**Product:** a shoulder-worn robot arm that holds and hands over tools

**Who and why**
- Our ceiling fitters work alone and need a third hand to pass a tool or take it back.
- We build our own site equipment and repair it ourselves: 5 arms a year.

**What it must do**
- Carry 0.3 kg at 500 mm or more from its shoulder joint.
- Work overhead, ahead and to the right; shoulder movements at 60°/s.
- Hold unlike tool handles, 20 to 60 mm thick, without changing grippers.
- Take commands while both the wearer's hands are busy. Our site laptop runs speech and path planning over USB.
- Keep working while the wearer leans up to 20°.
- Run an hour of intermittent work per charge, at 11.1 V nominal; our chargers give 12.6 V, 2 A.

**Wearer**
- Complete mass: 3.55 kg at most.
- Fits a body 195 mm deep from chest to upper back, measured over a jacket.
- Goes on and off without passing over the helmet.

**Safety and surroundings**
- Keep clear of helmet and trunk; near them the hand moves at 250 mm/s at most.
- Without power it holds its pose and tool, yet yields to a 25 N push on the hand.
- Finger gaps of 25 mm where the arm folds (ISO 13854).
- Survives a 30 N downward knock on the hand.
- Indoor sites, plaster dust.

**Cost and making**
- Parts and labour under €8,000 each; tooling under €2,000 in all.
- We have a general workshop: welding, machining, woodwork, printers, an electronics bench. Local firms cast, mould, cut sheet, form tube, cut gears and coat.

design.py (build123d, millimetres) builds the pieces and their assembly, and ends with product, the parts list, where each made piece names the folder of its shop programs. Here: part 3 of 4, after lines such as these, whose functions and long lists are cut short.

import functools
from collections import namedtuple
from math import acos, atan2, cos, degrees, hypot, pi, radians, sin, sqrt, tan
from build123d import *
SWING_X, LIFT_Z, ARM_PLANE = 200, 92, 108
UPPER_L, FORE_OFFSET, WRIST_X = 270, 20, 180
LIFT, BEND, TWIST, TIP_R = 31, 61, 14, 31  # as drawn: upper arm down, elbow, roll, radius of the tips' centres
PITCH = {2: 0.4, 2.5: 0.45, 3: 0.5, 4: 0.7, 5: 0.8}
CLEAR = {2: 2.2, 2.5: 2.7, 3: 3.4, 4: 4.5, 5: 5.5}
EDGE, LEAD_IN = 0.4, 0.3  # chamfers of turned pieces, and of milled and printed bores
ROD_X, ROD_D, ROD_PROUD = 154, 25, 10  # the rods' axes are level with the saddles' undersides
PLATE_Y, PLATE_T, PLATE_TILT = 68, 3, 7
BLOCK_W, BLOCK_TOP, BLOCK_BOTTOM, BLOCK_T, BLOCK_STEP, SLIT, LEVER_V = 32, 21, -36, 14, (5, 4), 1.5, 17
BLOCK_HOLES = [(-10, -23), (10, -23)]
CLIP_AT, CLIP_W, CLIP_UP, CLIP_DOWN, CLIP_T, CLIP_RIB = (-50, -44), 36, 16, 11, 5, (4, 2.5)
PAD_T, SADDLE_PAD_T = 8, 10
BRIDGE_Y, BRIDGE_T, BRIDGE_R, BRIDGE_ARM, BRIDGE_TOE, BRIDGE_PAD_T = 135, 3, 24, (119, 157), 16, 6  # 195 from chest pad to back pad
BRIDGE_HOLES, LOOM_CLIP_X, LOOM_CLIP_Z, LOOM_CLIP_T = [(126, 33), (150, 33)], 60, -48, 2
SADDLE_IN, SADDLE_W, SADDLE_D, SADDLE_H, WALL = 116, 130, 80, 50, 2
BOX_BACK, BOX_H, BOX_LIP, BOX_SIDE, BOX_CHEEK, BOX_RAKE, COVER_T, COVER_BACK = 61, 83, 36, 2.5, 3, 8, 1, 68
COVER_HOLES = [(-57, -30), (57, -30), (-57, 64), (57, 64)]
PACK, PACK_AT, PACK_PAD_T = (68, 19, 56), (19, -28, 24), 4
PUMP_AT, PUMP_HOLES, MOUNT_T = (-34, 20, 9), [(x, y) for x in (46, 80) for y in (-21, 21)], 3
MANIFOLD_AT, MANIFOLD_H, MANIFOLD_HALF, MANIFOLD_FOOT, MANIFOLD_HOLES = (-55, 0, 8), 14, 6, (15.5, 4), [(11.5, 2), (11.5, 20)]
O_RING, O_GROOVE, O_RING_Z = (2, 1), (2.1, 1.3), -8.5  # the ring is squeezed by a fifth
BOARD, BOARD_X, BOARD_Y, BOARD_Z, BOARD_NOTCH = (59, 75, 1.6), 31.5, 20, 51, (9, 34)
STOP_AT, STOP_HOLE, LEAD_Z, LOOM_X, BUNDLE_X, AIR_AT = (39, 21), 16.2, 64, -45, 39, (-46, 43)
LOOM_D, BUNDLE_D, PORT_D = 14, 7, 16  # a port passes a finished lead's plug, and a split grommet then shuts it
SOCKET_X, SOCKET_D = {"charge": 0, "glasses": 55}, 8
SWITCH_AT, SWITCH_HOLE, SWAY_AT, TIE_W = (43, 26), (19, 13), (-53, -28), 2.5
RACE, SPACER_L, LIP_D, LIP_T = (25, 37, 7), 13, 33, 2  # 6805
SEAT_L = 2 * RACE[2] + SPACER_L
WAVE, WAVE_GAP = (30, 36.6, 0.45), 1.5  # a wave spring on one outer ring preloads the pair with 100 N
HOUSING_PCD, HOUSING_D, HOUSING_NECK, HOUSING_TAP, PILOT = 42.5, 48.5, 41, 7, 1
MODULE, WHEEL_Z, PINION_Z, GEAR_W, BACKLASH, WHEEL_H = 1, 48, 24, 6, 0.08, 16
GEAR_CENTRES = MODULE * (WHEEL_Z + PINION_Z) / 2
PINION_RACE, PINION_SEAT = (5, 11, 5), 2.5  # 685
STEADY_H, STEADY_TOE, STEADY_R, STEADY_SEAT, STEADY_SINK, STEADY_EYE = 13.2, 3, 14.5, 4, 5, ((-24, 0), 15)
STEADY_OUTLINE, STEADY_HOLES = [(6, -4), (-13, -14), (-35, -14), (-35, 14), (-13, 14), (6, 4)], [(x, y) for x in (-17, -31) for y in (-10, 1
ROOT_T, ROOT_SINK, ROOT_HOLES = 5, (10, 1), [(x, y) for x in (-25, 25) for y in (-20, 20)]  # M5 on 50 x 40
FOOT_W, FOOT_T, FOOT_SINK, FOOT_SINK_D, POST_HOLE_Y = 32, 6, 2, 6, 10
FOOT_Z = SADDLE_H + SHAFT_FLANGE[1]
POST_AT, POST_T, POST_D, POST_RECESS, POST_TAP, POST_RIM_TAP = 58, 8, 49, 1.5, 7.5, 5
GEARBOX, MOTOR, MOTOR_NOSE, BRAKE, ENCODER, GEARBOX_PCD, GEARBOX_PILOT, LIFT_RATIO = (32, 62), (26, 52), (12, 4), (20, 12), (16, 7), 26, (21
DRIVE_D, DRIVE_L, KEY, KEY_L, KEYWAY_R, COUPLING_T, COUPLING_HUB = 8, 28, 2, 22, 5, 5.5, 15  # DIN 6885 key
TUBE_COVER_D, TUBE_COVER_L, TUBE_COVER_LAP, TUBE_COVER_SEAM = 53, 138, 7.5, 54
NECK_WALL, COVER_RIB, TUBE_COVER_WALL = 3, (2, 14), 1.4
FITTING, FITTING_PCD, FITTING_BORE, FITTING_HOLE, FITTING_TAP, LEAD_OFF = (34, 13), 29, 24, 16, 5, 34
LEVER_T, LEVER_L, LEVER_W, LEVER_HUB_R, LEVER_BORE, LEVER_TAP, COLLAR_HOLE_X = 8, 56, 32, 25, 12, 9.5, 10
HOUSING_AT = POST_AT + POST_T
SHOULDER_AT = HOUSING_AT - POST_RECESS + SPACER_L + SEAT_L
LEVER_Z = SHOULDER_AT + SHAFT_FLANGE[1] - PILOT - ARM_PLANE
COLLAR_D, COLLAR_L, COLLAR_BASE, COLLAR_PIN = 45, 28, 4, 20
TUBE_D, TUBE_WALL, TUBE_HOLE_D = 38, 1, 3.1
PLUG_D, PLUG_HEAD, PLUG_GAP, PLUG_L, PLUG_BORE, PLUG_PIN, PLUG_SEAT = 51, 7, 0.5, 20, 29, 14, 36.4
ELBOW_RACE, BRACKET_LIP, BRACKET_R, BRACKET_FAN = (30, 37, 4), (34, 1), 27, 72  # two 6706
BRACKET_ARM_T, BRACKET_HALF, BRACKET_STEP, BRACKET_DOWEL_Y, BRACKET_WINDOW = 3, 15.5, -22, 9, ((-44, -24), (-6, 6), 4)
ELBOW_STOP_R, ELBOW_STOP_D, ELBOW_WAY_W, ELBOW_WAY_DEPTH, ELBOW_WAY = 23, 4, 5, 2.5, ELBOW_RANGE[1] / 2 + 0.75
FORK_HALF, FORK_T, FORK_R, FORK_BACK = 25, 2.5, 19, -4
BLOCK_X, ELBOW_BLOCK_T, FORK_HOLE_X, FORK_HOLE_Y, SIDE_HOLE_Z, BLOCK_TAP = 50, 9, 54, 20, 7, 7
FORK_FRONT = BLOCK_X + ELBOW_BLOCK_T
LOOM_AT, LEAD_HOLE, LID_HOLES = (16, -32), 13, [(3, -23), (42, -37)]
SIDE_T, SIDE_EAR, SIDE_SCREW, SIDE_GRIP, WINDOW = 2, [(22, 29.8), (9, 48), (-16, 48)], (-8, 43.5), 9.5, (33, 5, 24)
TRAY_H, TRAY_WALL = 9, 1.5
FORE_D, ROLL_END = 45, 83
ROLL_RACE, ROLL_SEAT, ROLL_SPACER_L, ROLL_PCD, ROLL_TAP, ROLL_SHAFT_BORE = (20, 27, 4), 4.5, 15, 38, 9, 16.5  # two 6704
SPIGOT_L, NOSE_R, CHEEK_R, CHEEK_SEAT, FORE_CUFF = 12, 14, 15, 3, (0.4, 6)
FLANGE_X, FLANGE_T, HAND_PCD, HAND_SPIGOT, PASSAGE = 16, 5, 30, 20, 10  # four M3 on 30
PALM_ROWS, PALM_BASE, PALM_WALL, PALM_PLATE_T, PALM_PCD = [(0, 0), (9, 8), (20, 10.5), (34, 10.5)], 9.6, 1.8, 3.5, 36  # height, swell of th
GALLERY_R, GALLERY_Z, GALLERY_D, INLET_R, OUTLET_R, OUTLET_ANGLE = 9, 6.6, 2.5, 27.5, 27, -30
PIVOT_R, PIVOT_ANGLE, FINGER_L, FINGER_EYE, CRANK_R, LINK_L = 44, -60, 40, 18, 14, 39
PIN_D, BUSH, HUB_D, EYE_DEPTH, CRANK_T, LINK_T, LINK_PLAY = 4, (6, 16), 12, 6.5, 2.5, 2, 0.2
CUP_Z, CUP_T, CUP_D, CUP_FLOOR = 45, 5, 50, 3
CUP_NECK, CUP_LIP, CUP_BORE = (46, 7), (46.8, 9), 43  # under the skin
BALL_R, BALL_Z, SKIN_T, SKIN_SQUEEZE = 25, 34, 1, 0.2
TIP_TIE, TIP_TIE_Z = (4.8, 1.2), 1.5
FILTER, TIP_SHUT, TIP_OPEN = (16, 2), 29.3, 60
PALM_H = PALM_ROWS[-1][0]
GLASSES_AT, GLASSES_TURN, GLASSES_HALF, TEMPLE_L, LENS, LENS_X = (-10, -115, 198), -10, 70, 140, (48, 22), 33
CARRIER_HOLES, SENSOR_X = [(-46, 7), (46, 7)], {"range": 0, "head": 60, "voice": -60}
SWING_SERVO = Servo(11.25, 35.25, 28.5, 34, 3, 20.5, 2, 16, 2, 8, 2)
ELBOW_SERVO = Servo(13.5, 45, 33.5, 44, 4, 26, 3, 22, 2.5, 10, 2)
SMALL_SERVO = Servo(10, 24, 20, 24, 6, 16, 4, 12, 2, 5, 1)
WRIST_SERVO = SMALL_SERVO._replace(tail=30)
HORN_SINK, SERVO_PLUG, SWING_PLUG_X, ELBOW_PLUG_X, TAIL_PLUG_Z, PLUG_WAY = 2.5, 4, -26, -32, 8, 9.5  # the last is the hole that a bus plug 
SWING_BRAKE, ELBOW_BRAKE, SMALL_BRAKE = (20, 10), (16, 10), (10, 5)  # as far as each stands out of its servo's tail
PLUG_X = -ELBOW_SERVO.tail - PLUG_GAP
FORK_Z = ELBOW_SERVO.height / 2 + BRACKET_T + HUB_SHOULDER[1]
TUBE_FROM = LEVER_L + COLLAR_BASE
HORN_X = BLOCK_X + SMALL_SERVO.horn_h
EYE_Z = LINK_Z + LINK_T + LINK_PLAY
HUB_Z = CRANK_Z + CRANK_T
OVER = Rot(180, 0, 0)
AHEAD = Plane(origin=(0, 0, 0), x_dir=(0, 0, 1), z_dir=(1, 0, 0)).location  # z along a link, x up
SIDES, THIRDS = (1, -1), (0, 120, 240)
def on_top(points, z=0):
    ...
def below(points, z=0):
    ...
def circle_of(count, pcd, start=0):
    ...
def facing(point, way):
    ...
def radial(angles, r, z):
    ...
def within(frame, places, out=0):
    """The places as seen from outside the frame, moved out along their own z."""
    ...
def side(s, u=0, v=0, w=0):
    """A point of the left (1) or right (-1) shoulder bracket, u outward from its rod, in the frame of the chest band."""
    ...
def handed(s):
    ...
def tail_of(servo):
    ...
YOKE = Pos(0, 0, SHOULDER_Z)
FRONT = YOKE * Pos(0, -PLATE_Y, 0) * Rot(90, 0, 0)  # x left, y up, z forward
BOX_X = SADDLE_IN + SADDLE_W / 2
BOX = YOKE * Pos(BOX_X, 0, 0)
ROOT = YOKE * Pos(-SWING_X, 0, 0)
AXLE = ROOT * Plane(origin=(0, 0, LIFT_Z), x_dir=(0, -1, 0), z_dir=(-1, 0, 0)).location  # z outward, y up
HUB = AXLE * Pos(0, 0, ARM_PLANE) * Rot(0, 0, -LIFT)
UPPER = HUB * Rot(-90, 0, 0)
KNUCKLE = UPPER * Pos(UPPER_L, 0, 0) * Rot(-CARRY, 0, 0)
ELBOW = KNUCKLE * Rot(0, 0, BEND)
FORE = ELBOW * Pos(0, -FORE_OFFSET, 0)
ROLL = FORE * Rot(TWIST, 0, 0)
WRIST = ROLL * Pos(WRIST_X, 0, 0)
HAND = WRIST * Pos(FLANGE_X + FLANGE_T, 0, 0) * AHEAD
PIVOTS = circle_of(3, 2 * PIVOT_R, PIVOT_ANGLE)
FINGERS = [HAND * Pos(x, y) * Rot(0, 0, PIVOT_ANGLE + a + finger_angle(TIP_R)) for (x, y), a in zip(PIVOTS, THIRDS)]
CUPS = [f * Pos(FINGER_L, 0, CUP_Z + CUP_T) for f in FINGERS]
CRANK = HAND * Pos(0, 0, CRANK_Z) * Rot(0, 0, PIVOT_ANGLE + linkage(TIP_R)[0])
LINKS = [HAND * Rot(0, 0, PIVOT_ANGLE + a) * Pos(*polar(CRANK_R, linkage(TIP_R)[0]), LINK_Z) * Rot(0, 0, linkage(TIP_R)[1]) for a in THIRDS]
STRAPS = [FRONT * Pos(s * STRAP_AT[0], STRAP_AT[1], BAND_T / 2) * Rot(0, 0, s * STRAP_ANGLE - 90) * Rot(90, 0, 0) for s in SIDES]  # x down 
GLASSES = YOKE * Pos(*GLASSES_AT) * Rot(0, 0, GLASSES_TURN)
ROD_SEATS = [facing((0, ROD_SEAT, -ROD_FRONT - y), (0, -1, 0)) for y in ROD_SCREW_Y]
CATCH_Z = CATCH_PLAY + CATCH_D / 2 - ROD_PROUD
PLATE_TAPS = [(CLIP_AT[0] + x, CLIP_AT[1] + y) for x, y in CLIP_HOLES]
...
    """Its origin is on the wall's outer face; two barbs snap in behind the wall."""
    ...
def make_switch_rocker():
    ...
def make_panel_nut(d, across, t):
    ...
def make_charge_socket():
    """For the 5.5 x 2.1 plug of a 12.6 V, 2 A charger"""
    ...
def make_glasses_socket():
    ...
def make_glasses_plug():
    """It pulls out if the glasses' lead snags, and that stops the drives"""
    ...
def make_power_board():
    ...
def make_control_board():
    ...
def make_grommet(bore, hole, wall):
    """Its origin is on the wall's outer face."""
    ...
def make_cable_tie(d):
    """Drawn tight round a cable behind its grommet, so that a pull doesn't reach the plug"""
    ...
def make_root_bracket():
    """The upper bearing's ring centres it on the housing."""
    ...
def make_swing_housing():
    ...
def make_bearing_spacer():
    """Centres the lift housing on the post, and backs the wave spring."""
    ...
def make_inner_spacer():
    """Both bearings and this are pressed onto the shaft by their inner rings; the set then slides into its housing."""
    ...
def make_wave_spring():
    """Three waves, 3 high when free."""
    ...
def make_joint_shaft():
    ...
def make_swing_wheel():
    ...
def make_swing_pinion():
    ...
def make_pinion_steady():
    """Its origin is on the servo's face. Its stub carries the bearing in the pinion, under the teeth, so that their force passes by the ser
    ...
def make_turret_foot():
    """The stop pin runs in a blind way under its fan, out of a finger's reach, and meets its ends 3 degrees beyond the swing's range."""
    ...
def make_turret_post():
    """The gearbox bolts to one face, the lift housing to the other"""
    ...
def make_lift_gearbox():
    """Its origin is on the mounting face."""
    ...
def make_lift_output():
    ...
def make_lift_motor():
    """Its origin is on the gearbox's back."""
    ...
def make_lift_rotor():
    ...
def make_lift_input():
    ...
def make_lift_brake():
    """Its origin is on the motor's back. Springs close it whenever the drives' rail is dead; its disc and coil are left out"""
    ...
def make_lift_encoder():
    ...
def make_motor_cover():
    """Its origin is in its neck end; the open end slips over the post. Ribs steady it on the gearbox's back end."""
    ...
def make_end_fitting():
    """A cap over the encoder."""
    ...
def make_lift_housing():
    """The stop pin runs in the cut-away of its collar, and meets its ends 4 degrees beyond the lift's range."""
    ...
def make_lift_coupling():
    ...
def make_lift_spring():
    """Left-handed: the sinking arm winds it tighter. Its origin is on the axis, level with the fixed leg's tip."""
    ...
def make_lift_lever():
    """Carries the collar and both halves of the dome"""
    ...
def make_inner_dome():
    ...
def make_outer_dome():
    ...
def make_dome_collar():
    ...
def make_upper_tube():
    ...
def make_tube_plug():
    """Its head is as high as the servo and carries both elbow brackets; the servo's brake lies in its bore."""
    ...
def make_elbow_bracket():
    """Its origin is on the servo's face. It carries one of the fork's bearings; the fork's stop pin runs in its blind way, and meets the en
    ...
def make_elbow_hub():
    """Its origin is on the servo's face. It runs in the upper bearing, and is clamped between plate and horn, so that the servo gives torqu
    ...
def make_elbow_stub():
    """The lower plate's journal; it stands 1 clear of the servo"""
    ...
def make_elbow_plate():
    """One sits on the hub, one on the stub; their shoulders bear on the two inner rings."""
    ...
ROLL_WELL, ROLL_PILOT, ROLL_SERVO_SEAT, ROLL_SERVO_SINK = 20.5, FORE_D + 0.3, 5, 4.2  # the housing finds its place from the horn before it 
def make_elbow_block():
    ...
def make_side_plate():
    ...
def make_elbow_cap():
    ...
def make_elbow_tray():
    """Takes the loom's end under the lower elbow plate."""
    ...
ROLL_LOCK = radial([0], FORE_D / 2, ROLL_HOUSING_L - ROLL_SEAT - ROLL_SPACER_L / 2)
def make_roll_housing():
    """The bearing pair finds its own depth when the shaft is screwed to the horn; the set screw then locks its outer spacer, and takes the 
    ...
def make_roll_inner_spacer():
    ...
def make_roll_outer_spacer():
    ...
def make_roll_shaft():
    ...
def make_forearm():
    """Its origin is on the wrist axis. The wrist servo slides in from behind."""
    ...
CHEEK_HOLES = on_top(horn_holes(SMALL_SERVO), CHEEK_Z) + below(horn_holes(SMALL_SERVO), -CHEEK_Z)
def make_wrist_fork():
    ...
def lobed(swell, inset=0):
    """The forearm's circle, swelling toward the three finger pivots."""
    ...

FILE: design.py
def make_palm():
    """Holds the grip servo. A ring gallery in its base splits the air three ways."""
    with BuildPart() as palm:
        loft([Pos(0, 0, z) * lobed(swell) for z, swell in PALM_ROWS])
        loft([Pos(0, 0, z) * lobed(swell, PALM_WALL) for z, swell in [(PALM_BASE, PALM_ROWS[1][1]), PALM_ROWS[2], (PALM_H + 1, PALM_ROWS[3][1])]], mode=Mode.SUBTRACT)
        for a in THIRDS:
            prism(Rot(0, 0, a) * oblong((PALM_PCD / 2 - 3, FORE_D / 2 - 0.8), (-3, 3), 1), PALM_H - 7, PALM_H)
        prism(oblong((FORE_D / 2 - 4, INLET_R + 4), (-4, 4), 3.5), 1, PALM_BASE - 0.2)
        pegs(PALM_OUTLETS, 5.6, 0, -8)
        insert_seats(on_top(PALM_HOLES, PALM_H), 2)
        insert_seats(below(HAND_HOLES), 3, 0.1)
        recess([OVER], HAND_SPIGOT, 2.3)
        disc(PASSAGE, 0, PALM_BASE, Mode.SUBTRACT)
        with Locations((0, 0, GALLERY_Z)):
            Torus(GALLERY_R, GALLERY_D / 2 + 0.15, mode=Mode.SUBTRACT)
        bores(radial([0], INLET_R, GALLERY_Z), GALLERY_D - 0.3, INLET_R - GALLERY_R)
        bores(PALM_OUTLETS, GALLERY_D, OUTLET_R - GALLERY_R)
        bores(PALM_INLET, GALLERY_D, GALLERY_Z + 0.4)
        bores(PALM_INLET + PALM_OUTLETS, 3.05, 3.5)
        bores(radial([PIVOT_ANGLE], 36, PALM_H - SMALL_SERVO.height / 2 - TAIL_PLUG_Z), PLUG_WAY, 9)
    return palm.part


def make_palm_plate():
    pivots, top = on_top(PIVOTS, HUB_Z - LINK_PLAY), PALM_H + PALM_PLATE_T
    screws = on_top(PALM_HOLES, top) + within(GRIP_SERVO, on_top(SMALL_FACE_HOLES, SMALL_SERVO.height / 2 + PALM_PLATE_T))
    with BuildPart() as plate:
        prism(lobed(PALM_ROWS[-1][1]), PALM_H, top)
        for a in THIRDS:
            prism(Rot(0, 0, PIVOT_ANGLE + a) * outline([(18, -13), (PIVOT_R, -5.8), (PIVOT_R, 5.8), (18, 13)]), PALM_H, HUB_Z - LINK_PLAY)
        disc(CRANK_D + 1, top, HUB_Z, Mode.SUBTRACT)
        pegs(pivots, HUB_D, 0, LINK_PLAY - BUSH[1])
        recess(pivots, BUSH[0] + 0.05, BUSH[1])
        disc(SMALL_SERVO.horn_d + 0.8, PALM_H, top, Mode.SUBTRACT)
        bores(screws, CLEAR[2], PALM_PLATE_T)
        bores(screws, 4.4, 1.5, HUB_Z - top)
    return plate.part


CRANK_PINS, CRANK_D = circle_of(3, 2 * CRANK_R), 2 * CRANK_R + 8


def make_grip_crank():
    with BuildPart() as crank:
        disc(CRANK_D, 0, CRANK_T)
        for points, d in (([(0, 0)], SMALL_SERVO.boss_d), (horn_holes(SMALL_SERVO), CLEAR[2]), (CRANK_PINS, 2)):
            bores(on_top(points, CRANK_T), d, CRANK_T)
    return crank.part


LINK_EYES, LINK_EYE_D = [(0, 0), (LINK_L, 0)], 3.1


def link_outline():
    with BuildSketch() as sketch:
        with Locations((LINK_L / 2, 0)):
            SlotCenterToCenter(LINK_L, 6.4)
    return sketch.sketch


def make_grip_link():
    with BuildPart() as link:
        prism(link_outline(), 0, LINK_T)
        bores(on_top(LINK_EYES, LINK_T), LINK_EYE_D, LINK_T)
    return link.part

def make_finger():
    """Its origin is on its pivot, level with the palm's back: hub, arm, and the cup that a tip's skin is stretched over."""
    face, (neck, neck_l), (lip, lip_l) = CUP_Z + CUP_T, CUP_NECK, CUP_LIP
    with BuildPart() as cup:
        turned([(0, -CUP_FLOOR), (CUP_D / 2, -CUP_FLOOR), (CUP_D / 2, 0), (neck / 2, 0), (neck / 2, neck_l - 0.5), (lip / 2, neck_l), (lip / 2, lip_l - 0.6), (lip / 2 - 0.6, lip_l),
                (CUP_BORE / 2, lip_l), (CUP_BORE / 2, 0), (0, 0)])
    with BuildPart() as finger:
        prism(outline([(0, -5.8), (FINGER_L - 18, -9), (FINGER_L + 5, -4), (FINGER_L + 5, 4), (FINGER_L - 18, 9), (0, 5.8)]), CUP_Z, face)
        disc(HUB_D, HUB_Z, face)
        add(Pos(FINGER_L, 0, face) * cup.part)
        pegs(below([(FINGER_EYE, 0)], EYE_Z), 7, 0, EYE_Z - CUP_Z - 1)
        bores(below([(FINGER_EYE, 0)], EYE_Z), 3.05, EYE_DEPTH)
        disc(PIN_D + 0.05, HUB_Z, face, Mode.SUBTRACT)
        bores(CUP_PORT, 3.05, CUP_T)
    return finger.part


PIN_L = CUP_Z + CUP_T - HUB_Z + BUSH[1] + 0.1
PIN_GROOVE, PIN_TIP, PIN_HEAD = (3.2, 0.65), 2, (6.5, 1.2)  # DIN 6799
PIN_SECTION = half_section(stepped(-PIN_L - PIN_TIP, (PIN_D - 0.03, -PIN_L - PIN_GROOVE[1]), (PIN_GROOVE[0], -PIN_L), (PIN_D - 0.03, 0), PIN_HEAD), edge=0.3)


def make_finger_pin():
    with BuildPart() as pin:
        turned(PIN_SECTION)
    return pin.part


def tip_body(inset):
    """A tip from the cup's floor to its pole; inset 0 is the skin's outside."""
    r, neck, lip = BALL_R - inset, CUP_NECK[0] / 2 + SKIN_T - inset, CUP_LIP[0] / 2 + SKIN_T - inset
    with BuildPart() as tip:
        with BuildSketch(Plane.XZ):
            with BuildLine():
                Polyline((0, BALL_Z + r), (0, 0), (neck, 0), (neck, CUP_NECK[1] - 0.5), (lip, CUP_NECK[1]), (lip, CUP_LIP[1]))
                TangentArc((r, BALL_Z), (lip, CUP_LIP[1]), tangent=(0, -1))
                TangentArc((r, BALL_Z), (0, BALL_Z + r), tangent=(0, 1))
            make_face()
        revolve(axis=Axis.Z)
    return tip.part


def make_tip_skin():
    """Its neck is cemented to the cup, and the tie squeezes it all round, behind the lip."""
    with BuildPart() as skin:
        add(tip_body(0))
        add(tip_body(SKIN_T), mode=Mode.SUBTRACT)
    return skin.part


def make_tip_filling():
    with BuildPart() as filling:
        add(tip_body(SKIN_T + 0.05))
        disc(CUP_D, 0, CUP_LIP[1], Mode.SUBTRACT)
        disc(CUP_BORE - 0.1, 0, CUP_LIP[1])
        disc(FILTER[0], 0, FILTER[1], Mode.SUBTRACT)
    return filling.part


def make_tip_tie():
    """Drawn tight and cut off at its head."""
    (w, t), r = TIP_TIE, CUP_NECK[0] / 2 + SKIN_T - SKIN_SQUEEZE
    with BuildPart() as tie:
        disc(2 * (r + t), 0, w)
        prism(oblong((r + 0.7, r + 6), (-3.5, 3.5), 1), -1.2, w + 1.2)
        block((r + 6, r + 9), (0, t), (0, w))
        disc(2 * r, 0, w, Mode.SUBTRACT)
    return tie.part


def make_tip_filter():
    with BuildPart() as felt:
        disc(FILTER[0], 0, FILTER[1])
    return felt.part


TOOL_BUTT, TOOL_TURN, TOOL_LEAN = 10, -48, 39
TOOL = HAND * Pos(0, 0, CUP_Z + CUP_T + BALL_Z + sqrt((BALL_R + TOOL_BUTT) ** 2 - TIP_R**2)) * Rot(0, 0, TOOL_TURN) * Rot(0, TOOL_LEAN, 0)


def make_screwdriver_handle():
    """Its origin is the centre of its round butt."""
    with BuildPart() as handle:
        with BuildSketch(Plane.XZ):
            with BuildLine():
                TangentArc((0, -TOOL_BUTT), (TOOL_BUTT, 0), tangent=(1, 0))
                Spline((TOOL_BUTT, 0), (10.6, 12), (13, 30), (9.5, 54), (11.5, 68), tangents=[(0, 1), (0.1, 1)])
                Polyline((11.5, 68), (11.5, 73), (9.5, 75), (0, 75), (0, -TOOL_BUTT))
            make_face()
        revolve(axis=Axis.Z)
    return handle.part


def make_screwdriver_blade():
    with BuildPart() as blade:
        turned([(0, 75), (2.6, 75), (2.6, 162), (0.6, 170), (0, 170)])
    return blade.part


# ======================================================================== glasses
def make_glasses_frame():
    """Its origin is behind the bridge, level with the lenses' centres."""
    w, h = LENS
    with BuildPart() as frame:
        for s in SIDES:
            prism(oblong((s * LENS_X - w / 2 - 2.5, s * LENS_X + w / 2 + 2.5), (-h / 2 - 2.5, h / 2 + 2.5), 9), 0, 4, on=Plane.XZ)
        prism(oblong((-GLASSES_HALF, GLASSES_HALF), (4, 13), 2), 0, 4, on=Plane.XZ)
        for s in SIDES:
            prism(oblong((s * LENS_X - w / 2, s * LENS_X + w / 2), (-h / 2, h / 2), 7), -1, 5, Mode.SUBTRACT, Plane.XZ)
            temple = [(-1, 12.5), (-1, 4.5), (100, 5), (TEMPLE_L - 4, -16), (TEMPLE_L, -11), (102, 10)]
            prism(outline(temple), *sorted((s * (GLASSES_HALF - 5), s * (GLASSES_HALF - 0.5))), on=Plane.YZ)
            prism(outline([(s * (GLASSES_HALF - u), y) for u, y in ((8, -1), (5, 90), (3, 90), (3, -1))]), 5, 10)
        block((1 - GLASSES_HALF, GLASSES_HALF - 1), (-1, 11), (11.5, 16))
        bores(on_top(CARRIER_HOLES, 16), 1.7, 5)
    return frame.part


def make_sensor_carrier():
    """Its origin is on the frame's brow."""
    with BuildPart() as carrier:
        prism(outline([(-70, -6), (-20, -12), (20, -12), (70, -6), (70, 14), (-70, 14)], 3), 0, 2)
        prism(oblong((-15, 15), (9.2, 11.2), 0.5), 0, 9)
        bores(on_top(CARRIER_HOLES, 2), 2.4, 2)
    return carrier.part


def make_rangefinder():
    with BuildPart() as finder:
        prism(oblong((-14, 14), (-9, 9), 1.5), 0, 11)
        pegs([facing((x, -9, 5.5), (0, -1, 0)) for x in (-7, 7)], 8, 0, 3)
    return finder.part


def make_inertial_sensor():
    with BuildPart() as sensor:
        block((-7, 7), (-8, 8), (0, 1.6))
        block((-2.5, 2.5), (-5, 0), (1.6, 2.8))
        block((-5, 5), (3, 8), (1.6, 6))
    return sensor.part


def make_microphone():
    with BuildPart() as microphone:
        block((-6, 6), (-7, 7), (0, 1.6))
        disc(9.7, 1.6, 6.5)
    return microphone.part


# ======================================================================== bought parts
def hexagon(across):
    return outline(circle_of(6, across / cos(radians(30))))


def servo_case(servo, taps, plugs):
    """taps: (places, thread); plugs: where its keyed bus plugs stand."""
    with BuildPart() as case:
        prism(oblong((-servo.tail, servo.nose), (-servo.width / 2, servo.width / 2), servo.corner), -servo.height / 2, servo.height / 2)
        for s in SIDES:
            disc(servo.horn_d + 0.4, s * (servo.height / 2 - HORN_SINK - 0.1), s * servo.height, Mode.SUBTRACT)
        disc(6.1, -servo.height, servo.height, Mode.SUBTRACT)
        for places, m in taps:
            bores(places, m, 5)
        with Locations(*within(Pos(), plugs, SERVO_PLUG / 2 - 0.5)):
            Box(4, 8, SERVO_PLUG + 1)
    return case.part


SWING_TAPS = [(below(SWING_SERVO_HOLES, -SWING_SERVO.height / 2) + on_top(STEADY_HOLES, SWING_SERVO.height / 2), 2.5)]
ELBOW_TAPS = [(on_top(ELBOW_FACE_HOLES, ELBOW_SERVO.height / 2) + below(ELBOW_FACE_HOLES, -ELBOW_SERVO.height / 2), 2.5)]
SMALL_TAPS = [(on_top(SMALL_FACE_HOLES, SMALL_SERVO.height / 2) + SMALL_SIDE_HOLES, 2)]
SWING_PLUG = Pos(SWING_PLUG_X, SWING_SERVO.width / 2, 0) * Rot(-90, 0, 0)
ELBOW_PLUG = Pos(ELBOW_PLUG_X, -ELBOW_SERVO.width / 2, 0) * Rot(90, 0, 0)
SMALL_PLUGS, WRIST_PLUGS = ([Pos(0, 0, s * TAIL_PLUG_Z) * tail_of(servo) for s in SIDES] for servo in (SMALL_SERVO, WRIST_SERVO))


def make_swing_servo():
    return servo_case(SWING_SERVO, SWING_TAPS, [SWING_PLUG])


def make_elbow_servo():
    return servo_case(ELBOW_SERVO, ELBOW_TAPS, [ELBOW_PLUG])


def make_small_servo():
    return servo_case(SMALL_SERVO, SMALL_TAPS, SMALL_PLUGS)


def make_wrist_servo():
    return servo_case(WRIST_SERVO, SMALL_TAPS, WRIST_PLUGS)


def make_servo_brake(size):
    """On a servo's motor, and wired to its plug inside the case. Springs close it whenever its coil is dead; disc and coil are left out"""
    with BuildPart() as brake:
        turned(half_section(stepped(0, size)))
    return brake.part


def horn_taps(servo, idler=False):
    top = servo.height / 2 + servo.horn_h
    return on_top(horn_holes(servo), top) + (below(horn_holes(servo), -top) if idler else [])


def make_horn(servo, idler=False):
    """A servo's output: the horn, and the idler on the other side if the joint is a fork."""
    root, top = servo.height / 2 - HORN_SINK, servo.height / 2 + servo.horn_h
    with BuildPart() as horn:
        disc(6, -root, root)
        for s in SIDES:
            if s > 0 or idler:
                disc(servo.horn_d, s * root, s * top)
                disc(servo.boss_d - 0.04, s * top, s * (top + servo.boss_h))
            else:
                disc(servo.horn_d, -root, -root - 2)
        bores(horn_taps(servo, idler), servo.screw, top - root)
    return horn.part


HEADS = {"ISO4762": {2: (3.8, 2), 2.5: (4.5, 2.5), 3: (5.5, 3), 4: (7, 4)}, "ISO7380": {2.5: (4.7, 1.4), 3: (5.7, 1.65), 4: (7.6, 2.2), 5: (9.5, 2.75)}, "ISO7045": {2: (4, 1.6)}, "TAPPING": {2.2: (4.2, 1.8)}}


@functools.cache
def make_screw(standard, m, length):
    d, h = HEADS[standard][m]
    with BuildPart() as screw:
        if standard == "ISO4762":
            turned([(0, -length), (0.38 * m, -length), (m / 2, 0.12 * m - length), (m / 2, 0), (d / 2, 0), (d / 2, 0.9 * h), (0.45 * d, h), (0, h)])
        else:
            turned([(0, -length), (0.38 * m, -length), (m / 2, 0.12 * m - length), (m / 2, 0), (d / 2, 0), (d / 2, 0.15 * h), (0.42 * d, 0.62 * h), (0.27 * d, h), (0, h)])
        prism(hexagon(0.7 * m), 0.45 * h, h, Mode.SUBTRACT)
    return screw.part


def make_set_screw(m, length):
    with BuildPart() as screw:
        turned([(0, -length), (0.38 * m, -length), (m / 2, 0.12 * m - length), (m / 2, 0), (0, 0)])
        prism(hexagon(m / 2), -0.6 * m, 0, Mode.SUBTRACT)
    return screw.part


@functools.cache
def make_sleeve(bore, outside, z0, z1):
    """An insert, a bush, or one ring of a bearing."""
    with BuildPart() as sleeve:
        turned(half_section(stepped(z0, (outside, z1)), stepped(z0, (bore, z1)), LEAD_IN))
    return sleeve.part


@functools.cache
def make_dowel(d, length):
    with BuildPart() as dowel:
        turned(half_section(stepped(0, (d, length)), edge=d / 10))
    return dowel.part


def make_link_pin():
    """A shoulder screw; its origin is where the shoulder bears."""
    with BuildPart() as pin:
        disc(2, -CRANK_T, 0)
        disc(3, 0, LINK_T + 2 * LINK_PLAY)
        disc(5, LINK_T + 2 * LINK_PLAY, LINK_T + 2 * LINK_PLAY + 1.6)
        prism(hexagon(1.5), LINK_T + 0.8, LINK_T + 3, Mode.SUBTRACT)
    return pin.part


def make_e_clip():
    with BuildPart() as clip:
        disc(7, 0, 0.6)
        disc(PIN_GROOVE[0], 0, 0.6, Mode.SUBTRACT)
        prism(outline([(0, -1.35), (4, -1.9), (4, 1.9), (0, 1.35)]), 0, 0.6, Mode.SUBTRACT)
    return clip.part


# ======================================================================== where the pieces stand
def at_sides(u=0, v=0, w=0):
    return [FRONT * side(s, u, v, w) for s in SIDES]


def flipped(places):
    """One piece serves both shoulders, turned over on the right."""
    return [p * handed(s) for p, s in zip(places, SIDES)]


SWING_SHAFT = ROOT * Pos(0, 0, SADDLE_H + PILOT)
SWING_DRIVE = ROOT * Pos(GEAR_CENTRES, 0, SADDLE_H - SWING_SERVO.height / 2) * Rot(0, 180, 0)
SWING_HORN = SWING_DRIVE * Rot(0, 0, 180 / PINION_Z)
PINION = SWING_HORN * Pos(0, 0, SWING_SERVO.height / 2 + SWING_SERVO.horn_h)
PINION_BEARING = PINION * Pos(0, 0, PINION_SEAT)
STEADY = SWING_DRIVE * Pos(0, 0, SWING_SERVO.height / 2)
WHEEL = SWING_SHAFT * Pos(0, 0, -SEAT_L)
FOOT = ROOT * Pos(0, 0, FOOT_Z)
POST = AXLE * Pos(0, 0, POST_AT)
GEARBOX_BACK = POST * Pos(0, 0, -GEARBOX[1])
TUBE_COVER = POST * Pos(0, 0, TUBE_COVER_LAP - TUBE_COVER_L)
END_FITTING = TUBE_COVER * Pos(0, 0, PILOT) * OVER
LIFT_SHAFT = HUB * Pos(0, 0, SHOULDER_AT - ARM_PLANE)
COUPLING = LIFT_SHAFT * Pos(0, 0, -SEAT_L)
SPRING = HUB * Pos(0, 0, HOUSING_AT + 0.5 - ARM_PLANE)
LEVER = HUB * Pos(0, 0, LEVER_Z)
COLLAR = UPPER * Pos(LEVER_L, 0, 0) * AHEAD
TUBE = UPPER * Pos(TUBE_FROM, 0, 0) * AHEAD
PLUG = KNUCKLE * Pos(PLUG_X, 0, 0) * AHEAD
BRACKETS = within(KNUCKLE, [Pos(), OVER], ELBOW_SERVO.height / 2)
ELBOW_RACES = within(Pos(), BRACKETS, BRACKET_LIP[1])
ELBOW_HUB, ELBOW_STUB = within(ELBOW, [Pos(), OVER], ELBOW_SERVO.height / 2)
FORK_TOP, FORK_BOTTOM = ELBOW * Pos(0, 0, FORK_Z + FORK_T), ELBOW * Pos(0, 0, -FORK_Z - FORK_T)
ELBOW_BLOCK = FORE * Pos(BLOCK_X, 0, 0) * AHEAD
ROLL_DRIVE = ELBOW_BLOCK * Pos(0, 0, -SMALL_SERVO.height / 2) * Rot(0, 0, 180)
ROLL_HOUSING = FORE * Pos(FORK_FRONT - PILOT, 0, 0) * AHEAD
ROLL_SHAFT = ROLL * Pos(HORN_X, 0, 0) * AHEAD
ROLL_BEARING = FORE * Pos(ROLL_END - ROLL_SEAT, 0, 0) * AHEAD
ROLL_SPACER = ROLL_BEARING * Pos(0, 0, -ROLL_SPACER_L)
ROLL_RACES = [ROLL_BEARING, ROLL_SPACER * Pos(0, 0, -ROLL_RACE[2])]
SIDE_PLATE = FORE * Pos(0, -FORK_HALF, 0) * Rot(90, 0, 0)
RACES = [shaft * Pos(0, 0, z) for shaft in (SWING_SHAFT, LIFT_SHAFT) for z in (-SEAT_L, -RACE[2])]
SPACERS = [shaft * Pos(0, 0, RACE[2] - SEAT_L) for shaft in (SWING_SHAFT, LIFT_SHAFT)]
RODS = [FRONT * Pos(s * ROD_X, 0, BLOCK_T + ROD_PROUD) for s in SIDES]
CLAMP_LEVERS = [FRONT * side(s, BLOCK_W / 2, LEVER_V, BLOCK_T / 2) * Rot(0, s * 90, 0) * Rot(0, 0, turn) for s, turn in zip(SIDES, (180, 20))]
LOOM_CLIPS = [YOKE * Pos(*p.position) * Rot(-90, 0, 0) for p in LOOM_CLIP_HOLES]
MANIFOLD = BOX * Pos(*MANIFOLD_AT)
PUMP = BOX * Pos(*PUMP_AT)
COVER = BOX * Pos(0, 0, BOX_H)
CARRIER = GLASSES * Pos(0, 0, 16)
SWAY_SENSOR = BOX * Pos(*SWAY_AT, WALL)
MAIN_SWITCH = BOX * Pos(SWITCH_AT[0], BOX_BACK, SWITCH_AT[1]) * Rot(-90, 0, 0)
TIP_BARBS = [f * CUP_PORT[0] for f in FINGERS] + within(HAND, PALM_OUTLETS + PALM_INLET)
LINK_PINS = within(CRANK, on_top(CRANK_PINS, CRANK_T))
GROMMETS = [BOX * SWING_PORT, ROOT * SADDLE_PORT]
LOOM_GROMMETS = [BOX * LOOM_PORT, FORK_BOTTOM * Pos(*LOOM_AT, -TRAY_H) * OVER]
TIE_SEAT = Pos(0, 0, -WALL - 1 - TIE_W)
PLATE_SEAT = PALM_H + PALM_PLATE_T - 1.5

# Each set of small hardware: the standard part, the body or piece that carries it, and its places.
# The elbow servo finds its place from the hub: its own screws are tightened last.
# Screws into metal go in with medium threadlocker; those into inserts, and the pump's on their rubber mounts, with a grade that plastics bear.
HARDWARE = {
    "block screws": ("ISO7380 M4x12", "yoke", [p * OVER for u, v in BLOCK_HOLES for p in at_sides(u, v, -PLATE_T)]),
    "clip screws": ("ISO7380 M3x8", "yoke", [p for u, v in PLATE_TAPS for p in at_sides(u, v, CLIP_T)]),
    "rod screws": ("ISO7380 M5x10", "yoke", [rod * seat for rod in RODS for seat in ROD_SEATS]),
    "bridge screws": ("ISO7380 M4x8", "yoke", within(ROOT, SADDLE_BRIDGE, BRIDGE_T) + within(BOX, BOX_BRIDGE, BRIDGE_T)),
    "loom clip screws": ("ISO7380 M3x5", "yoke", within(YOKE, LOOM_CLIP_HOLES, LOOM_CLIP_T)),
    "pump screws": ("ISO4762 M3x8", "yoke", within(PUMP, on_top(PUMP_HOLES, 2))),
    "manifold screws": ("ISO4762 M3x8", "yoke", within(BOX, MANIFOLD_SEATS, MANIFOLD_FOOT[1])),
    **{f"gallery plug M{m}": (f"ISO4026 M{m}x{m}", "yoke", within(MANIFOLD, mouth)) for mouth, m, _ in GALLERIES},
    "board screws": ("ISO7380 M2.5x6", "yoke", within(BOX, BOARD_SEATS, BOARD[2])),
    "cover screws": ("ISO7380 M3x4", "yoke", within(COVER, on_top(COVER_HOLES, COVER_T))),
    "root screws": ("ISO7380 M5x10", "yoke", within(ROOT, on_top(ROOT_HOLES, SADDLE_H + ROOT_T - ROOT_SINK[1]))),
    "swing housing screws": ("ISO7380 M3x10", "yoke", within(ROOT, on_top(HOUSING_HOLES, SADDLE_H + ROOT_T))),
    "swing servo screws": ("ISO7380 M2.5x8", "yoke", within(ROOT, on_top(SWING_PLATE_HOLES, SADDLE_H + ROOT_T))),
    "carrier screws": ("TAPPING 2.2x6.5", "yoke", within(CARRIER, on_top(CARRIER_HOLES, 2))),
    "steady screws": ("ISO4762 M2.5x8", "yoke", within(STEADY, on_top(STEADY_HOLES, STEADY_SEAT))),
    "pinion screws": ("ISO7045 M2x10", "pinion", within(PINION, on_top(horn_holes(SWING_SERVO), GEAR_W))),
    "wheel screws": ("ISO4762 M3x20", "turret", within(WHEEL, below(SHAFT_HOLES, 2 - WHEEL_H))),
    "foot screws": ("ISO7380 M3x10", "turret", within(FOOT, on_top(SHAFT_HOLES, FOOT_T - FOOT_SINK))),
    "post screws": ("ISO4762 M4x12", "turret", within(FOOT, below(FOOT_HOLES))),
    "gearbox screws": ("ISO4762 M3x12", "turret", within(POST, on_top(GEARBOX_HOLES, POST_T - POST_RECESS))),
    "lift housing screws": ("ISO4762 M3x14", "turret", within(POST, below(HOUSING_HOLES))),
    "motor cover screws": ("ISO7380 M2.5x6", "turret", within(POST, POST_RIM, (TUBE_COVER_D - POST_D) / 2)),
    "fitting screws": ("ISO7380 M2.5x6", "turret", within(TUBE_COVER, on_top(FITTING_HOLES, NECK_WALL))),
    "coupling screws": ("ISO4762 M3x12", "upper arm", within(COUPLING, below(SHAFT_HOLES, -COUPLING_T))),
    "lever screws": ("ISO4762 M3x14", "upper arm", within(LEVER, on_top(SHAFT_HOLES, LEVER_T))),
    "collar screws": ("ISO4762 M4x12", "upper arm", within(COLLAR, on_top(COLLAR_HOLES[:2], COLLAR_BASE))),
    "dome screws": ("ISO4762 M3x16", "upper arm", within(LEVER, on_top(DOME_HOLES, LEVER_T + 4))),
    "collar pins": ("ISO7380 M3x5", "upper arm", within(COLLAR, COLLAR_TAPS)),
    "plug pins": ("ISO7380 M3x5", "upper arm", within(PLUG, PLUG_TAPS, (TUBE_D - PLUG_SEAT) / 2)),
    "bracket screws": ("ISO7380 M3x10", "upper arm", within(PLUG, PLUG_SCREWS, BRACKET_ARM_T)),
    "elbow servo screws": ("ISO7380 M2.5x6", "upper arm", within(KNUCKLE, ELBOW_TAPS[0][0], BRACKET_ARM_T)),
    "elbow horn screws": ("ISO7380 M2.5x10", "elbow fork", within(FORK_TOP, on_top(horn_holes(ELBOW_SERVO)))),
    "stub screws": ("ISO7380 M2.5x6", "elbow fork", within(FORK_BOTTOM, below(horn_holes(ELBOW_SERVO)))),
    "fork screws": ("ISO7380 M3x8", "elbow fork", within(ELBOW_BLOCK, BLOCK_ENDS, FORK_T)),
    "side screws": ("ISO7380 M3x8", "elbow fork", within(ELBOW_BLOCK, BLOCK_SIDE, SIDE_T)),
    "lid screws": ("ISO4762 M2.5x6", "elbow fork", within(FORK_TOP, on_top(LID_HOLES), 3.5) + within(FORK_BOTTOM, below(LID_HOLES), 3.5)),
    "cap screw": ("ISO4762 M2.5x12", "elbow fork", within(SIDE_PLATE, on_top([SIDE_SCREW], SIDE_T + SIDE_GRIP))),
    "roll lock": ("ISO4026 M4x10", "elbow fork", within(ROLL_HOUSING, ROLL_LOCK, 10 + (ROLL_RACE[1] - 0.04 - FORE_D) / 2)),
    "roll servo screws": ("ISO4762 M2x8", "elbow fork", within(ELBOW_BLOCK, on_top(ROLL_SERVO_HOLES, ROLL_SERVO_SEAT))),
    "roll housing screws": ("ISO4762 M3x16", "elbow fork", within(ELBOW_BLOCK, below(ROLL_HOLES))),
    "roll horn screws": ("ISO4762 M2x8", "forearm", within(ROLL_SHAFT, on_top(horn_holes(SMALL_SERVO), CHEEK_SEAT))),
    "sleeve screws": ("ISO7380 M3x6", "forearm", within(ROLL_SHAFT, SLEEVE_HOLES)),
    "wrist servo screws": ("ISO4762 M2x6", "forearm", within(WRIST, SMALL_SIDE_HOLES, CHEEK_SEAT)),
    "cheek screws": ("ISO4762 M2x6", "hand", within(WRIST, CHEEK_HOLES, CHEEK_SEAT)),
    "hand screws": ("ISO7380 M3x6", "hand", within(HAND, below(HAND_HOLES, 2 - FLANGE_T))),
    "palm screws": ("ISO7045 M2x6", "hand", within(HAND, on_top(PALM_HOLES, PLATE_SEAT))),
    "grip servo screws": ("ISO7045 M2x6", "hand", within(HAND * GRIP_SERVO, on_top(SMALL_FACE_HOLES, SMALL_SERVO.height / 2 + PLATE_SEAT - PALM_H))),
    "crank screws": ("ISO7045 M2x6", "crank", within(CRANK, on_top(horn_holes(SMALL_SERVO), CRANK_T))),
    "root inserts": ("INSERT M5x7", "Arm saddle-1", within(ROOT, on_top(ROOT_HOLES, SADDLE_H))),
    "saddle inserts": ("INSERT M4x6", "Arm saddle-1", within(ROOT, SADDLE_BRIDGE)),
    "saddle rod inserts": ("INSERT M5x7", "Arm saddle-1", within(ROOT, rod_inserts(SWING_X - ROD_X))),
    "tray rod inserts": ("INSERT M5x7", "Box tray-1", within(BOX, rod_inserts(ROD_X - BOX_X))),
    "tray inserts": ("INSERT M4x6", "Box tray-1", within(BOX, BOX_BRIDGE)),
    "box inserts": ("INSERT M3x4", "Box tray-1", within(BOX, on_top(COVER_HOLES, BOX_H) + PUMP_SEATS + MANIFOLD_SEATS)),
    "board inserts": ("INSERT M2.5x4", "Box tray-1", within(BOX, BOARD_SEATS)),
    "dome inserts": ("INSERT M3x4", "Inner dome-1", within(LEVER, on_top(DOME_HOLES))),
    "forearm inserts": ("INSERT M3x4", "Forearm-1", within(WRIST, FOREARM_INSERTS)),
    "hand inserts": ("INSERT M3x4", "Palm-1", within(HAND, below(HAND_HOLES))),
    "palm inserts": ("INSERT M2x4", "Palm-1", within(HAND, on_top(PALM_HOLES, PALM_H))),
    "swing stop": ("ISO8734 5x12", "Root bracket-1", within(ROOT, on_top(SWING_STOP, SADDLE_H))),
    "foot dowel": ("ISO2338 3x8", "Joint shaft-1", within(FOOT, on_top(SHAFT_PIN, PILOT - 4))),
    "post dowel": ("ISO2338 3x8", "Turret post-1", within(POST, POST_FEET[2:], -4)),
    "lever dowel": ("ISO2338 3x8", "Joint shaft-2", within(LEVER, on_top(SHAFT_PIN, PILOT - 4))),
    "collar dowel": ("ISO2338 3x8", "Lift lever-1", within(LEVER, LEVER_END[2:], -4)),
    "bracket dowels": ("ISO2338 3x8", "Tube plug-1", within(PLUG, PLUG_DOWELS, -4)),
    "upper elbow stop": ("ISO2338 4x6", "Elbow plate-1", within(ELBOW, on_top(ELBOW_STOP, FORK_Z - ELBOW_WAY_DEPTH))),
    "lower elbow stop": ("ISO2338 4x6", "Elbow plate-2", within(ELBOW, below(ELBOW_STOP, ELBOW_WAY_DEPTH - FORK_Z))),
    **{f"eye pin {k}": ("ISO2338 3x10", f"Finger-{k}", [f * Pos(FINGER_EYE, 0, EYE_Z + EYE_DEPTH) * OVER]) for k, f in enumerate(FINGERS, 1)},
    "lift stop": ("ISO8734 5x12", "Lift lever-1", within(LEVER, below(LIFT_STOP, LEVER_T))),
}
KINDS = {"ISO4762": "Cap screw", "ISO7380": "Button screw", "ISO7045": "Pan screw", "ISO4026": "Set screw", "TAPPING": "Tapping screw", "INSERT": "Insert", "ISO2338": "Dowel", "ISO8734": "Stop pin"}

def hardware(part):
    """Every copy of one standard part."""
    standard, size = part.split()
    d, length = map(float, size.lstrip("M").split("x"))
    plain = {"INSERT": lambda d, length: make_sleeve(d, d + 1, -length, 0), "ISO2338": make_dowel, "ISO8734": make_dowel, "ISO4026": make_set_screw}
    shape = plain[standard](d, length) if standard in plain else make_screw(standard, d, length)
    return [place * shape for name, _, places in HARDWARE.values() if name == part for place in places]


def each(places, shape):
    return [place * shape for place in places]


if __name__ == "__main__":
    small_servo, small_horn = make_small_servo(), make_horn(SMALL_SERVO)
    assembly = Compound(children=[
        ROOT * make_arm_saddle(),  # Arm saddle-1
        BOX * make_box_tray(),  # Box tray-1
        YOKE * make_back_bridge(),  # Back bridge-1
        FRONT * make_chest_band(),  # Chest band-1
        *each(flipped(at_sides(w=-PLATE_T / 2)), make_shoulder_plate()),  # Shoulder plate
        *each(flipped(at_sides(w=BLOCK_T / 2)), make_clamp_block()),  # Clamp block
        *each(at_sides(*CLIP_AT), make_band_clip()),  # Band clip
        *each(RODS, make_clamp_rod()),  # Clamp rod
        *each(at_sides(), make_clamp_liner()),  # Clamp liner
        *each(within(Pos(), RODS, CATCH_Z), make_snap_button()),  # Snap button
        *each(CLAMP_LEVERS, make_clamp_lever()),  # Clamp lever
        *each(flipped(at_sides(w=-PLATE_T - PAD_T / 2)), make_plate_pad()),  # Plate pad
        *each([YOKE * Pos(s * BOX_X, 0, 0) for s in SIDES], make_saddle_pad()),  # Saddle pad
        *each([YOKE * Pos(s * sum(BRIDGE_ARM) / 2, 0, -BRIDGE_T) for s in SIDES], make_bridge_pad()),  # Bridge pad
        FRONT * Pos(0, 0, BAND_BOW) * make_chest_pad(),  # Chest pad-1
        YOKE * Pos(0, BRIDGE_Y, -58) * Rot(90, 0, 0) * make_back_pad(),  # Back pad-1
        *each(STRAPS, make_front_strap()),  # Front strap
        *each(STRAPS, make_side_strap()),  # Side strap
        *each(STRAPS, make_buckle()),  # Buckle
        *each(STRAPS, make_buckle_button()),  # Buckle button
        *each(LOOM_CLIPS, make_loom_clip()),  # Loom clip
        COVER * make_box_cover(),  # Box cover-1
        BOX * Pos(*PACK_AT) * make_battery_pack(),  # Battery pack-1
        COVER * Pos(*PACK_AT[:2], -PACK_PAD_T) * make_pack_pad(),  # Pack pad-1
        PUMP * make_pump(),  # Pump-1
        PUMP * PUMP_BARB * make_pump_adapter(),  # Pump adapter-1
        *each(within(BOX, PUMP_SEATS), make_pump_mount()),  # Pump mount
        MANIFOLD * make_manifold(),  # Manifold-1
        *each(within(MANIFOLD, VALVE_PORTS), make_valve()),  # Valve
        *each(within(MANIFOLD, VALVE_PORTS, O_RING_Z), make_o_ring()),  # O-ring
        MANIFOLD * MANIFOLD_PORTS["sensor"] * make_vacuum_sensor(),  # Vacuum sensor-1
        *each([MANIFOLD * MANIFOLD_PORTS[name] for name in ("pump", "arm")], make_barb(5, 3.4)),  # Manifold barb
        BOX * BOARDS["power"] * make_power_board(),  # Power board-1
        BOX * BOARDS["control"] * make_control_board(),  # Control board-1
        COVER * Pos(*STOP_AT, COVER_T) * make_stop_button(),  # Stop button-1
        COVER * Pos(*STOP_AT, COVER_T) * make_stop_knob(),  # Stop knob-1
        MAIN_SWITCH * make_main_switch(),  # Main switch-1
        MAIN_SWITCH * make_switch_rocker(),  # Switch rocker-1
        COVER * Pos(*STOP_AT, -3) * make_panel_nut(16, 19, 3),  # Button nut-1
        BOX * SOCKETS["charge"] * make_charge_socket(),  # Charge socket-1
        BOX * SOCKETS["glasses"] * make_glasses_socket(),  # Glasses socket-1
        BOX * SOCKETS["glasses"] * make_glasses_plug(),  # Glasses plug-1
        *each(within(BOX, SOCKETS.values(), -WALL - 2), make_panel_nut(SOCKET_D, 10, 2)),  # Socket nut
        *each(GROMMETS, make_grommet(4, PORT_D, WALL)),  # Lead grommet
        BOX * BUNDLE_PORT * make_grommet(BUNDLE_D, PORT_D, WALL),  # Bundle grommet-1
        BOX * AIR_PORT * make_grommet(4, 6, WALL),  # Air grommet-1
        *each(LOOM_GROMMETS, make_grommet(LOOM_D, LOOM_D + 3, WALL)),  # Loom grommet
        *each([place * TIE_SEAT for place in GROMMETS], make_cable_tie(3.5)),  # Lead tie
        BOX * BUNDLE_PORT * TIE_SEAT * make_cable_tie(BUNDLE_D),  # Bundle tie-1
        *each([place * TIE_SEAT for place in LOOM_GROMMETS], make_cable_tie(LOOM_D)),  # Loom tie
        END_FITTING * Pos(0, 0, FITTING[1]) * make_grommet(FITTING_HOLE - 2, FITTING_HOLE, WALL),  # Motor grommet-1
        *each([FORK_TOP * Pos(*LOOM_AT), FORK_BOTTOM * Pos(*LOOM_AT) * OVER], make_grommet(LEAD_HOLE - 3, LEAD_HOLE, FORK_T)),  # Plate grommet
        *each(within(ROLL_SHAFT, SLEEVE_PORTS), make_grommet(4.5, PLUG_WAY, 2.4)),  # Sleeve grommet
        *each([SWAY_SENSOR, CARRIER * Pos(SENSOR_X["head"], 4, 2)], make_inertial_sensor()),  # Inertial sensor
        GLASSES * make_glasses_frame(),  # Glasses frame-1
        CARRIER * make_sensor_carrier(),  # Sensor carrier-1
        CARRIER * Pos(SENSOR_X["range"], 0, 2) * make_rangefinder(),  # Rangefinder-1
        CARRIER * Pos(SENSOR_X["voice"], 4, 2) * make_microphone(),  # Microphone-1
        ROOT * Pos(0, 0, SADDLE_H) * make_root_bracket(),  # Root bracket-1
        ROOT * Pos(0, 0, SADDLE_H) * make_swing_housing(),  # Swing housing-1
        *each(RACES, make_sleeve(29.3, RACE[1], 0, RACE[2])),  # Bearing outer ring
        *each(RACES, make_sleeve(RACE[0], 28.8, 0, RACE[2])),  # Bearing inner ring
        *each(SPACERS, make_inner_spacer()),  # Inner spacer
        COUPLING * Pos(0, 0, -SPACER_L) * make_bearing_spacer(),  # Bearing spacer-1
        *each([SWING_SHAFT, COUPLING * Pos(0, 0, -WAVE_GAP)], make_wave_spring()),  # Wave spring
        *each([SWING_SHAFT, LIFT_SHAFT], make_joint_shaft()),  # Joint shaft
        SWING_DRIVE * make_swing_servo(),  # Swing servo-1
        SWING_DRIVE * tail_of(SWING_SERVO) * make_servo_brake(SWING_BRAKE),  # Swing brake-1
        SWING_HORN * make_horn(SWING_SERVO),  # Swing horn-1
        PINION * make_swing_pinion(),  # Swing pinion-1
        PINION_BEARING * make_sleeve(7.3, PINION_RACE[1], 0, PINION_RACE[2]),  # Pinion bearing outer ring-1
        PINION_BEARING * make_sleeve(PINION_RACE[0], 6.9, 0, PINION_RACE[2]),  # Pinion bearing inner ring-1
        STEADY * make_pinion_steady(),  # Pinion steady-1
        WHEEL * make_swing_wheel(),  # Swing wheel-1
        FOOT * make_turret_foot(),  # Turret foot-1
        POST * make_turret_post(),  # Turret post-1
        POST * make_lift_gearbox(),  # Lift gearbox-1
        HUB * Pos(0, 0, POST_AT - ARM_PLANE) * Rot(0, 0, 45) * make_lift_output(),  # Lift output-1
        GEARBOX_BACK * make_lift_motor(),  # Lift motor-1
        GEARBOX_BACK * make_lift_rotor(),  # Lift rotor-1
        GEARBOX_BACK * make_lift_input(),  # Lift input-1
        GEARBOX_BACK * Pos(0, 0, -MOTOR[1]) * make_lift_brake(),  # Lift brake-1
        GEARBOX_BACK * Pos(0, 0, -MOTOR[1] - BRAKE[1]) * make_lift_encoder(),  # Lift encoder-1
        TUBE_COVER * make_motor_cover(),  # Motor cover-1
        END_FITTING * make_end_fitting(),  # End fitting-1
        AXLE * Pos(0, 0, HOUSING_AT) * make_lift_housing(),  # Lift housing-1
        COUPLING * Rot(0, 0, 45) * make_lift_coupling(),  # Lift coupling-1
        SPRING * make_lift_spring(),  # Lift spring-1
        LEVER * make_lift_lever(),  # Lift lever-1
        HUB * make_inner_dome(),  # Inner dome-1
        HUB * make_outer_dome(),  # Outer dome-1
        COLLAR * make_dome_collar(),  # Dome collar-1
        TUBE * make_upper_tube(),  # Upper tube-1
        PLUG * make_tube_plug(),  # Tube plug-1
        KNUCKLE * make_elbow_servo(),  # Elbow servo-1
        KNUCKLE * tail_of(ELBOW_SERVO) * make_servo_brake(ELBOW_BRAKE),  # Elbow brake-1
        ELBOW * make_horn(ELBOW_SERVO),  # Elbow horn-1
        *each(BRACKETS, make_elbow_bracket()),  # Elbow bracket
        *each(ELBOW_RACES, make_sleeve(32.8, ELBOW_RACE[1], 0, ELBOW_RACE[2])),  # Elbow bearing outer ring
        *each(ELBOW_RACES, make_sleeve(ELBOW_RACE[0], 32.4, 0, ELBOW_RACE[2])),  # Elbow bearing inner ring
        ELBOW_HUB * make_elbow_hub(),  # Elbow hub-1
        ELBOW_STUB * make_elbow_stub(),  # Elbow stub-1
        *each([FORK_TOP * Pos(0, 0, -FORK_T), FORK_BOTTOM], make_elbow_plate()),  # Elbow plate
        ELBOW_BLOCK * make_elbow_block(),  # Elbow block-1
        SIDE_PLATE * make_side_plate(),  # Side plate-1
        FORK_TOP * Pos(0, -FORE_OFFSET, 0) * make_elbow_cap(),  # Elbow cap-1
        FORK_BOTTOM * make_elbow_tray(),  # Elbow tray-1
        *each([ROLL_DRIVE, HAND * GRIP_SERVO], small_servo),  # Small servo
        *each([drive * tail_of(SMALL_SERVO) for drive in (ROLL_DRIVE, HAND * GRIP_SERVO)], make_servo_brake(SMALL_BRAKE)),  # Small brake
        WRIST * make_wrist_servo(),  # Wrist servo-1
        WRIST * tail_of(WRIST_SERVO) * make_servo_brake(SMALL_BRAKE),  # Wrist brake-1
        *each([ROLL_DRIVE * Rot(0, 0, TWIST), CRANK * Pos(0, 0, -SMALL_SERVO.height / 2 - SMALL_SERVO.horn_h)], small_horn),  # Small horn
        WRIST * make_horn(WRIST_SERVO, idler=True),  # Wrist horn-1
        ROLL_HOUSING * make_roll_housing(),  # Roll housing-1
        *each(ROLL_RACES, make_sleeve(22.6, ROLL_RACE[1], 0, ROLL_RACE[2])),  # Roll bearing outer ring
        *each(ROLL_RACES, make_sleeve(ROLL_RACE[0], 22.2, 0, ROLL_RACE[2])),  # Roll bearing inner ring
        ROLL_SPACER * make_roll_inner_spacer(),  # Roll inner spacer-1
        ROLL_SPACER * make_roll_outer_spacer(),  # Roll outer spacer-1
        ROLL_SHAFT * make_roll_shaft(),  # Roll shaft-1
        WRIST * make_forearm(),  # Forearm-1
        WRIST * make_wrist_fork(),  # Wrist fork-1
        HAND * make_palm(),  # Palm-1
        HAND * make_palm_plate(),  # Palm plate-1
        *each(within(HAND, on_top(PIVOTS, HUB_Z)), make_sleeve(PIN_D, BUSH[0], -BUSH[1], 0)),  # Finger bush
        CRANK * make_grip_crank(),  # Grip crank-1
        *each(LINKS, make_grip_link()),  # Grip link
        *each(LINK_PINS, make_link_pin()),  # Link pin
        *each(FINGERS, make_finger()),  # Finger
        *each(within(Pos(), FINGERS, CUP_Z + CUP_T), make_finger_pin()),  # Finger pin
        *each(within(Pos(), FINGERS, CUP_Z + CUP_T - PIN_L - 0.62), make_e_clip()),  # E-clip
        *each(CUPS, make_tip_filter()),  # Tip filter
        *each(CUPS, make_tip_skin()),  # Tip skin
        *each(CUPS, make_tip_filling()),  # Tip filling
        *each(within(Pos(), CUPS, TIP_TIE_Z), make_tip_tie()),  # Tip tie
        *each(TIP_BARBS, make_barb(3, 3)),  # Hand barb
        TOOL * make_screwdriver_handle(),  # Screwdriver handle-1
        TOOL * make_screwdriver_blade(),  # Screwdriver blade-1
        *hardware("ISO4762 M2x6"),  # Cap screw M2x6
        *hardware("ISO4762 M2x8"),  # Cap screw M2x8
        *hardware("ISO4762 M2.5x6"),  # Cap screw M2.5x6
        *hardware("ISO4762 M2.5x8"),  # Cap screw M2.5x8
        *hardware("ISO4762 M2.5x12"),  # Cap screw M2.5x12
        *hardware("ISO4762 M3x8"),  # Cap screw M3x8
        *hardware("ISO4762 M3x12"),  # Cap screw M3x12
        *hardware("ISO4762 M3x14"),  # Cap screw M3x14
        *hardware("ISO4762 M3x16"),  # Cap screw M3x16
        *hardware("ISO4762 M3x20"),  # Cap screw M3x20
        *hardware("ISO4762 M4x12"),  # Cap screw M4x12
        *hardware("ISO7380 M2.5x6"),  # Button screw M2.5x6
        *hardware("ISO7380 M2.5x8"),  # Button screw M2.5x8
        *hardware("ISO7380 M2.5x10"),  # Button screw M2.5x10
        *hardware("ISO7380 M3x4"),  # Button screw M3x4
        *hardware("ISO7380 M3x5"),  # Button screw M3x5
        *hardware("ISO7380 M3x6"),  # Button screw M3x6
        *hardware("ISO7380 M3x8"),  # Button screw M3x8
        *hardware("ISO7380 M3x10"),  # Button screw M3x10
        *hardware("ISO7380 M4x8"),  # Button screw M4x8
        *hardware("ISO7380 M4x12"),  # Button screw M4x12
        *hardware("ISO7380 M5x10"),  # Button screw M5x10
        *hardware("ISO7045 M2x6"),  # Pan screw M2x6
        *hardware("ISO7045 M2x10"),  # Pan screw M2x10
        *hardware("ISO4026 M3x3"),  # Set screw M3x3
        *hardware("ISO4026 M4x4"),  # Set screw M4x4
        *hardware("ISO4026 M4x10"),  # Set screw M4x10
        *hardware("TAPPING 2.2x6.5"),  # Tapping screw 2.2x6.5
        *hardware("INSERT M2x4"),  # Insert M2x4
        *hardware("INSERT M2.5x4"),  # Insert M2.5x4
        *hardware("INSERT M3x4"),  # Insert M3x4
        *hardware("INSERT M4x6"),  # Insert M4x6
        *hardware("INSERT M5x7"),  # Insert M5x7
        *hardware("ISO2338 3x8"),  # Dowel 3x8
        *hardware("ISO2338 3x10"),  # Dowel 3x10
        *hardware("ISO2338 4x6"),  # Dowel 4x6
        *hardware("ISO8734 5x12"),  # Stop pin 5x12
    ])

    # ---- names, points and directions for the description below
    def label(part):
        standard, size = part.split()
        return f"{KINDS[standard]} {size}"

    def copies(name, *numbers):
        return [f"{name}-{k}" for k in numbers]

    def point(frame, *p):
        return list((frame * Pos(*p or (0, 0, 0))).position)

    def way(frame, *d):
        return list(((frame * Pos(*d or (0, 0, 1))).position - frame.position).normalized())

    members, counts = {}, {}
    for name, (part, _, places) in HARDWARE.items():
        first = counts.get(part, 0)
        counts[part] = first + len(places)
        members[name] = copies(label(part), *range(first + 1, counts[part] + 1))

    def put(what, frame=YOKE, d=(0, 0, 1), travel=60):
        return {"put": [what] if isinstance(what, str) else what, "from": way(frame, *d), "travel": travel}

    def fit(*sets, travel=30):
        """One step for each direction that the hardware of these sets goes in from."""
        steps = {}
        for name in sets:
            for copy, place in zip(members[name], HARDWARE[name][2]):
                steps.setdefault((name, *(round(v, 3) for v in way(place))), put([], place, travel=travel))["put"].append(copy)
        return list(steps.values())

    def unit(name, steps, *how):
        return [{"group": name, "steps": steps}, put("@" + name, *how)]

    def first(*names):
        return {"put": list(names)}

    def tied(*names):
        return {"put": list(names), "in_place": "tied"}

    def bearing(k, name="Bearing"):
        return copies(f"{name} outer ring", k) + copies(f"{name} inner ring", k)

    def female(places, m, depth, pitch=None):
        return [{"male": False, "d": m, "pitch": pitch or PITCH[m], "from": point(p), "to": point(p, 0, 0, -depth)} for p in places]

    def male(m, length, pitch=None):
        return [{"male": True, "d": m, "pitch": pitch or PITCH[m], "from": [0, 0, 0], "to": [0, 0, -length]}]

    def servo_parts(case, horn, name, servo, taps, grams, idler=False):
        return {case: {"bought": name, "finish": "black plastic", "grams": grams - 6, "threads": [t for places, m in taps for t in female(places, m, 5)]},
                horn: {"bought": name, "finish": "aluminium", "material": "aluminium 6061-T6", "grams": 6, "threads": female(horn_taps(servo, idler), servo.screw, servo.horn_h + HORN_SINK)}}
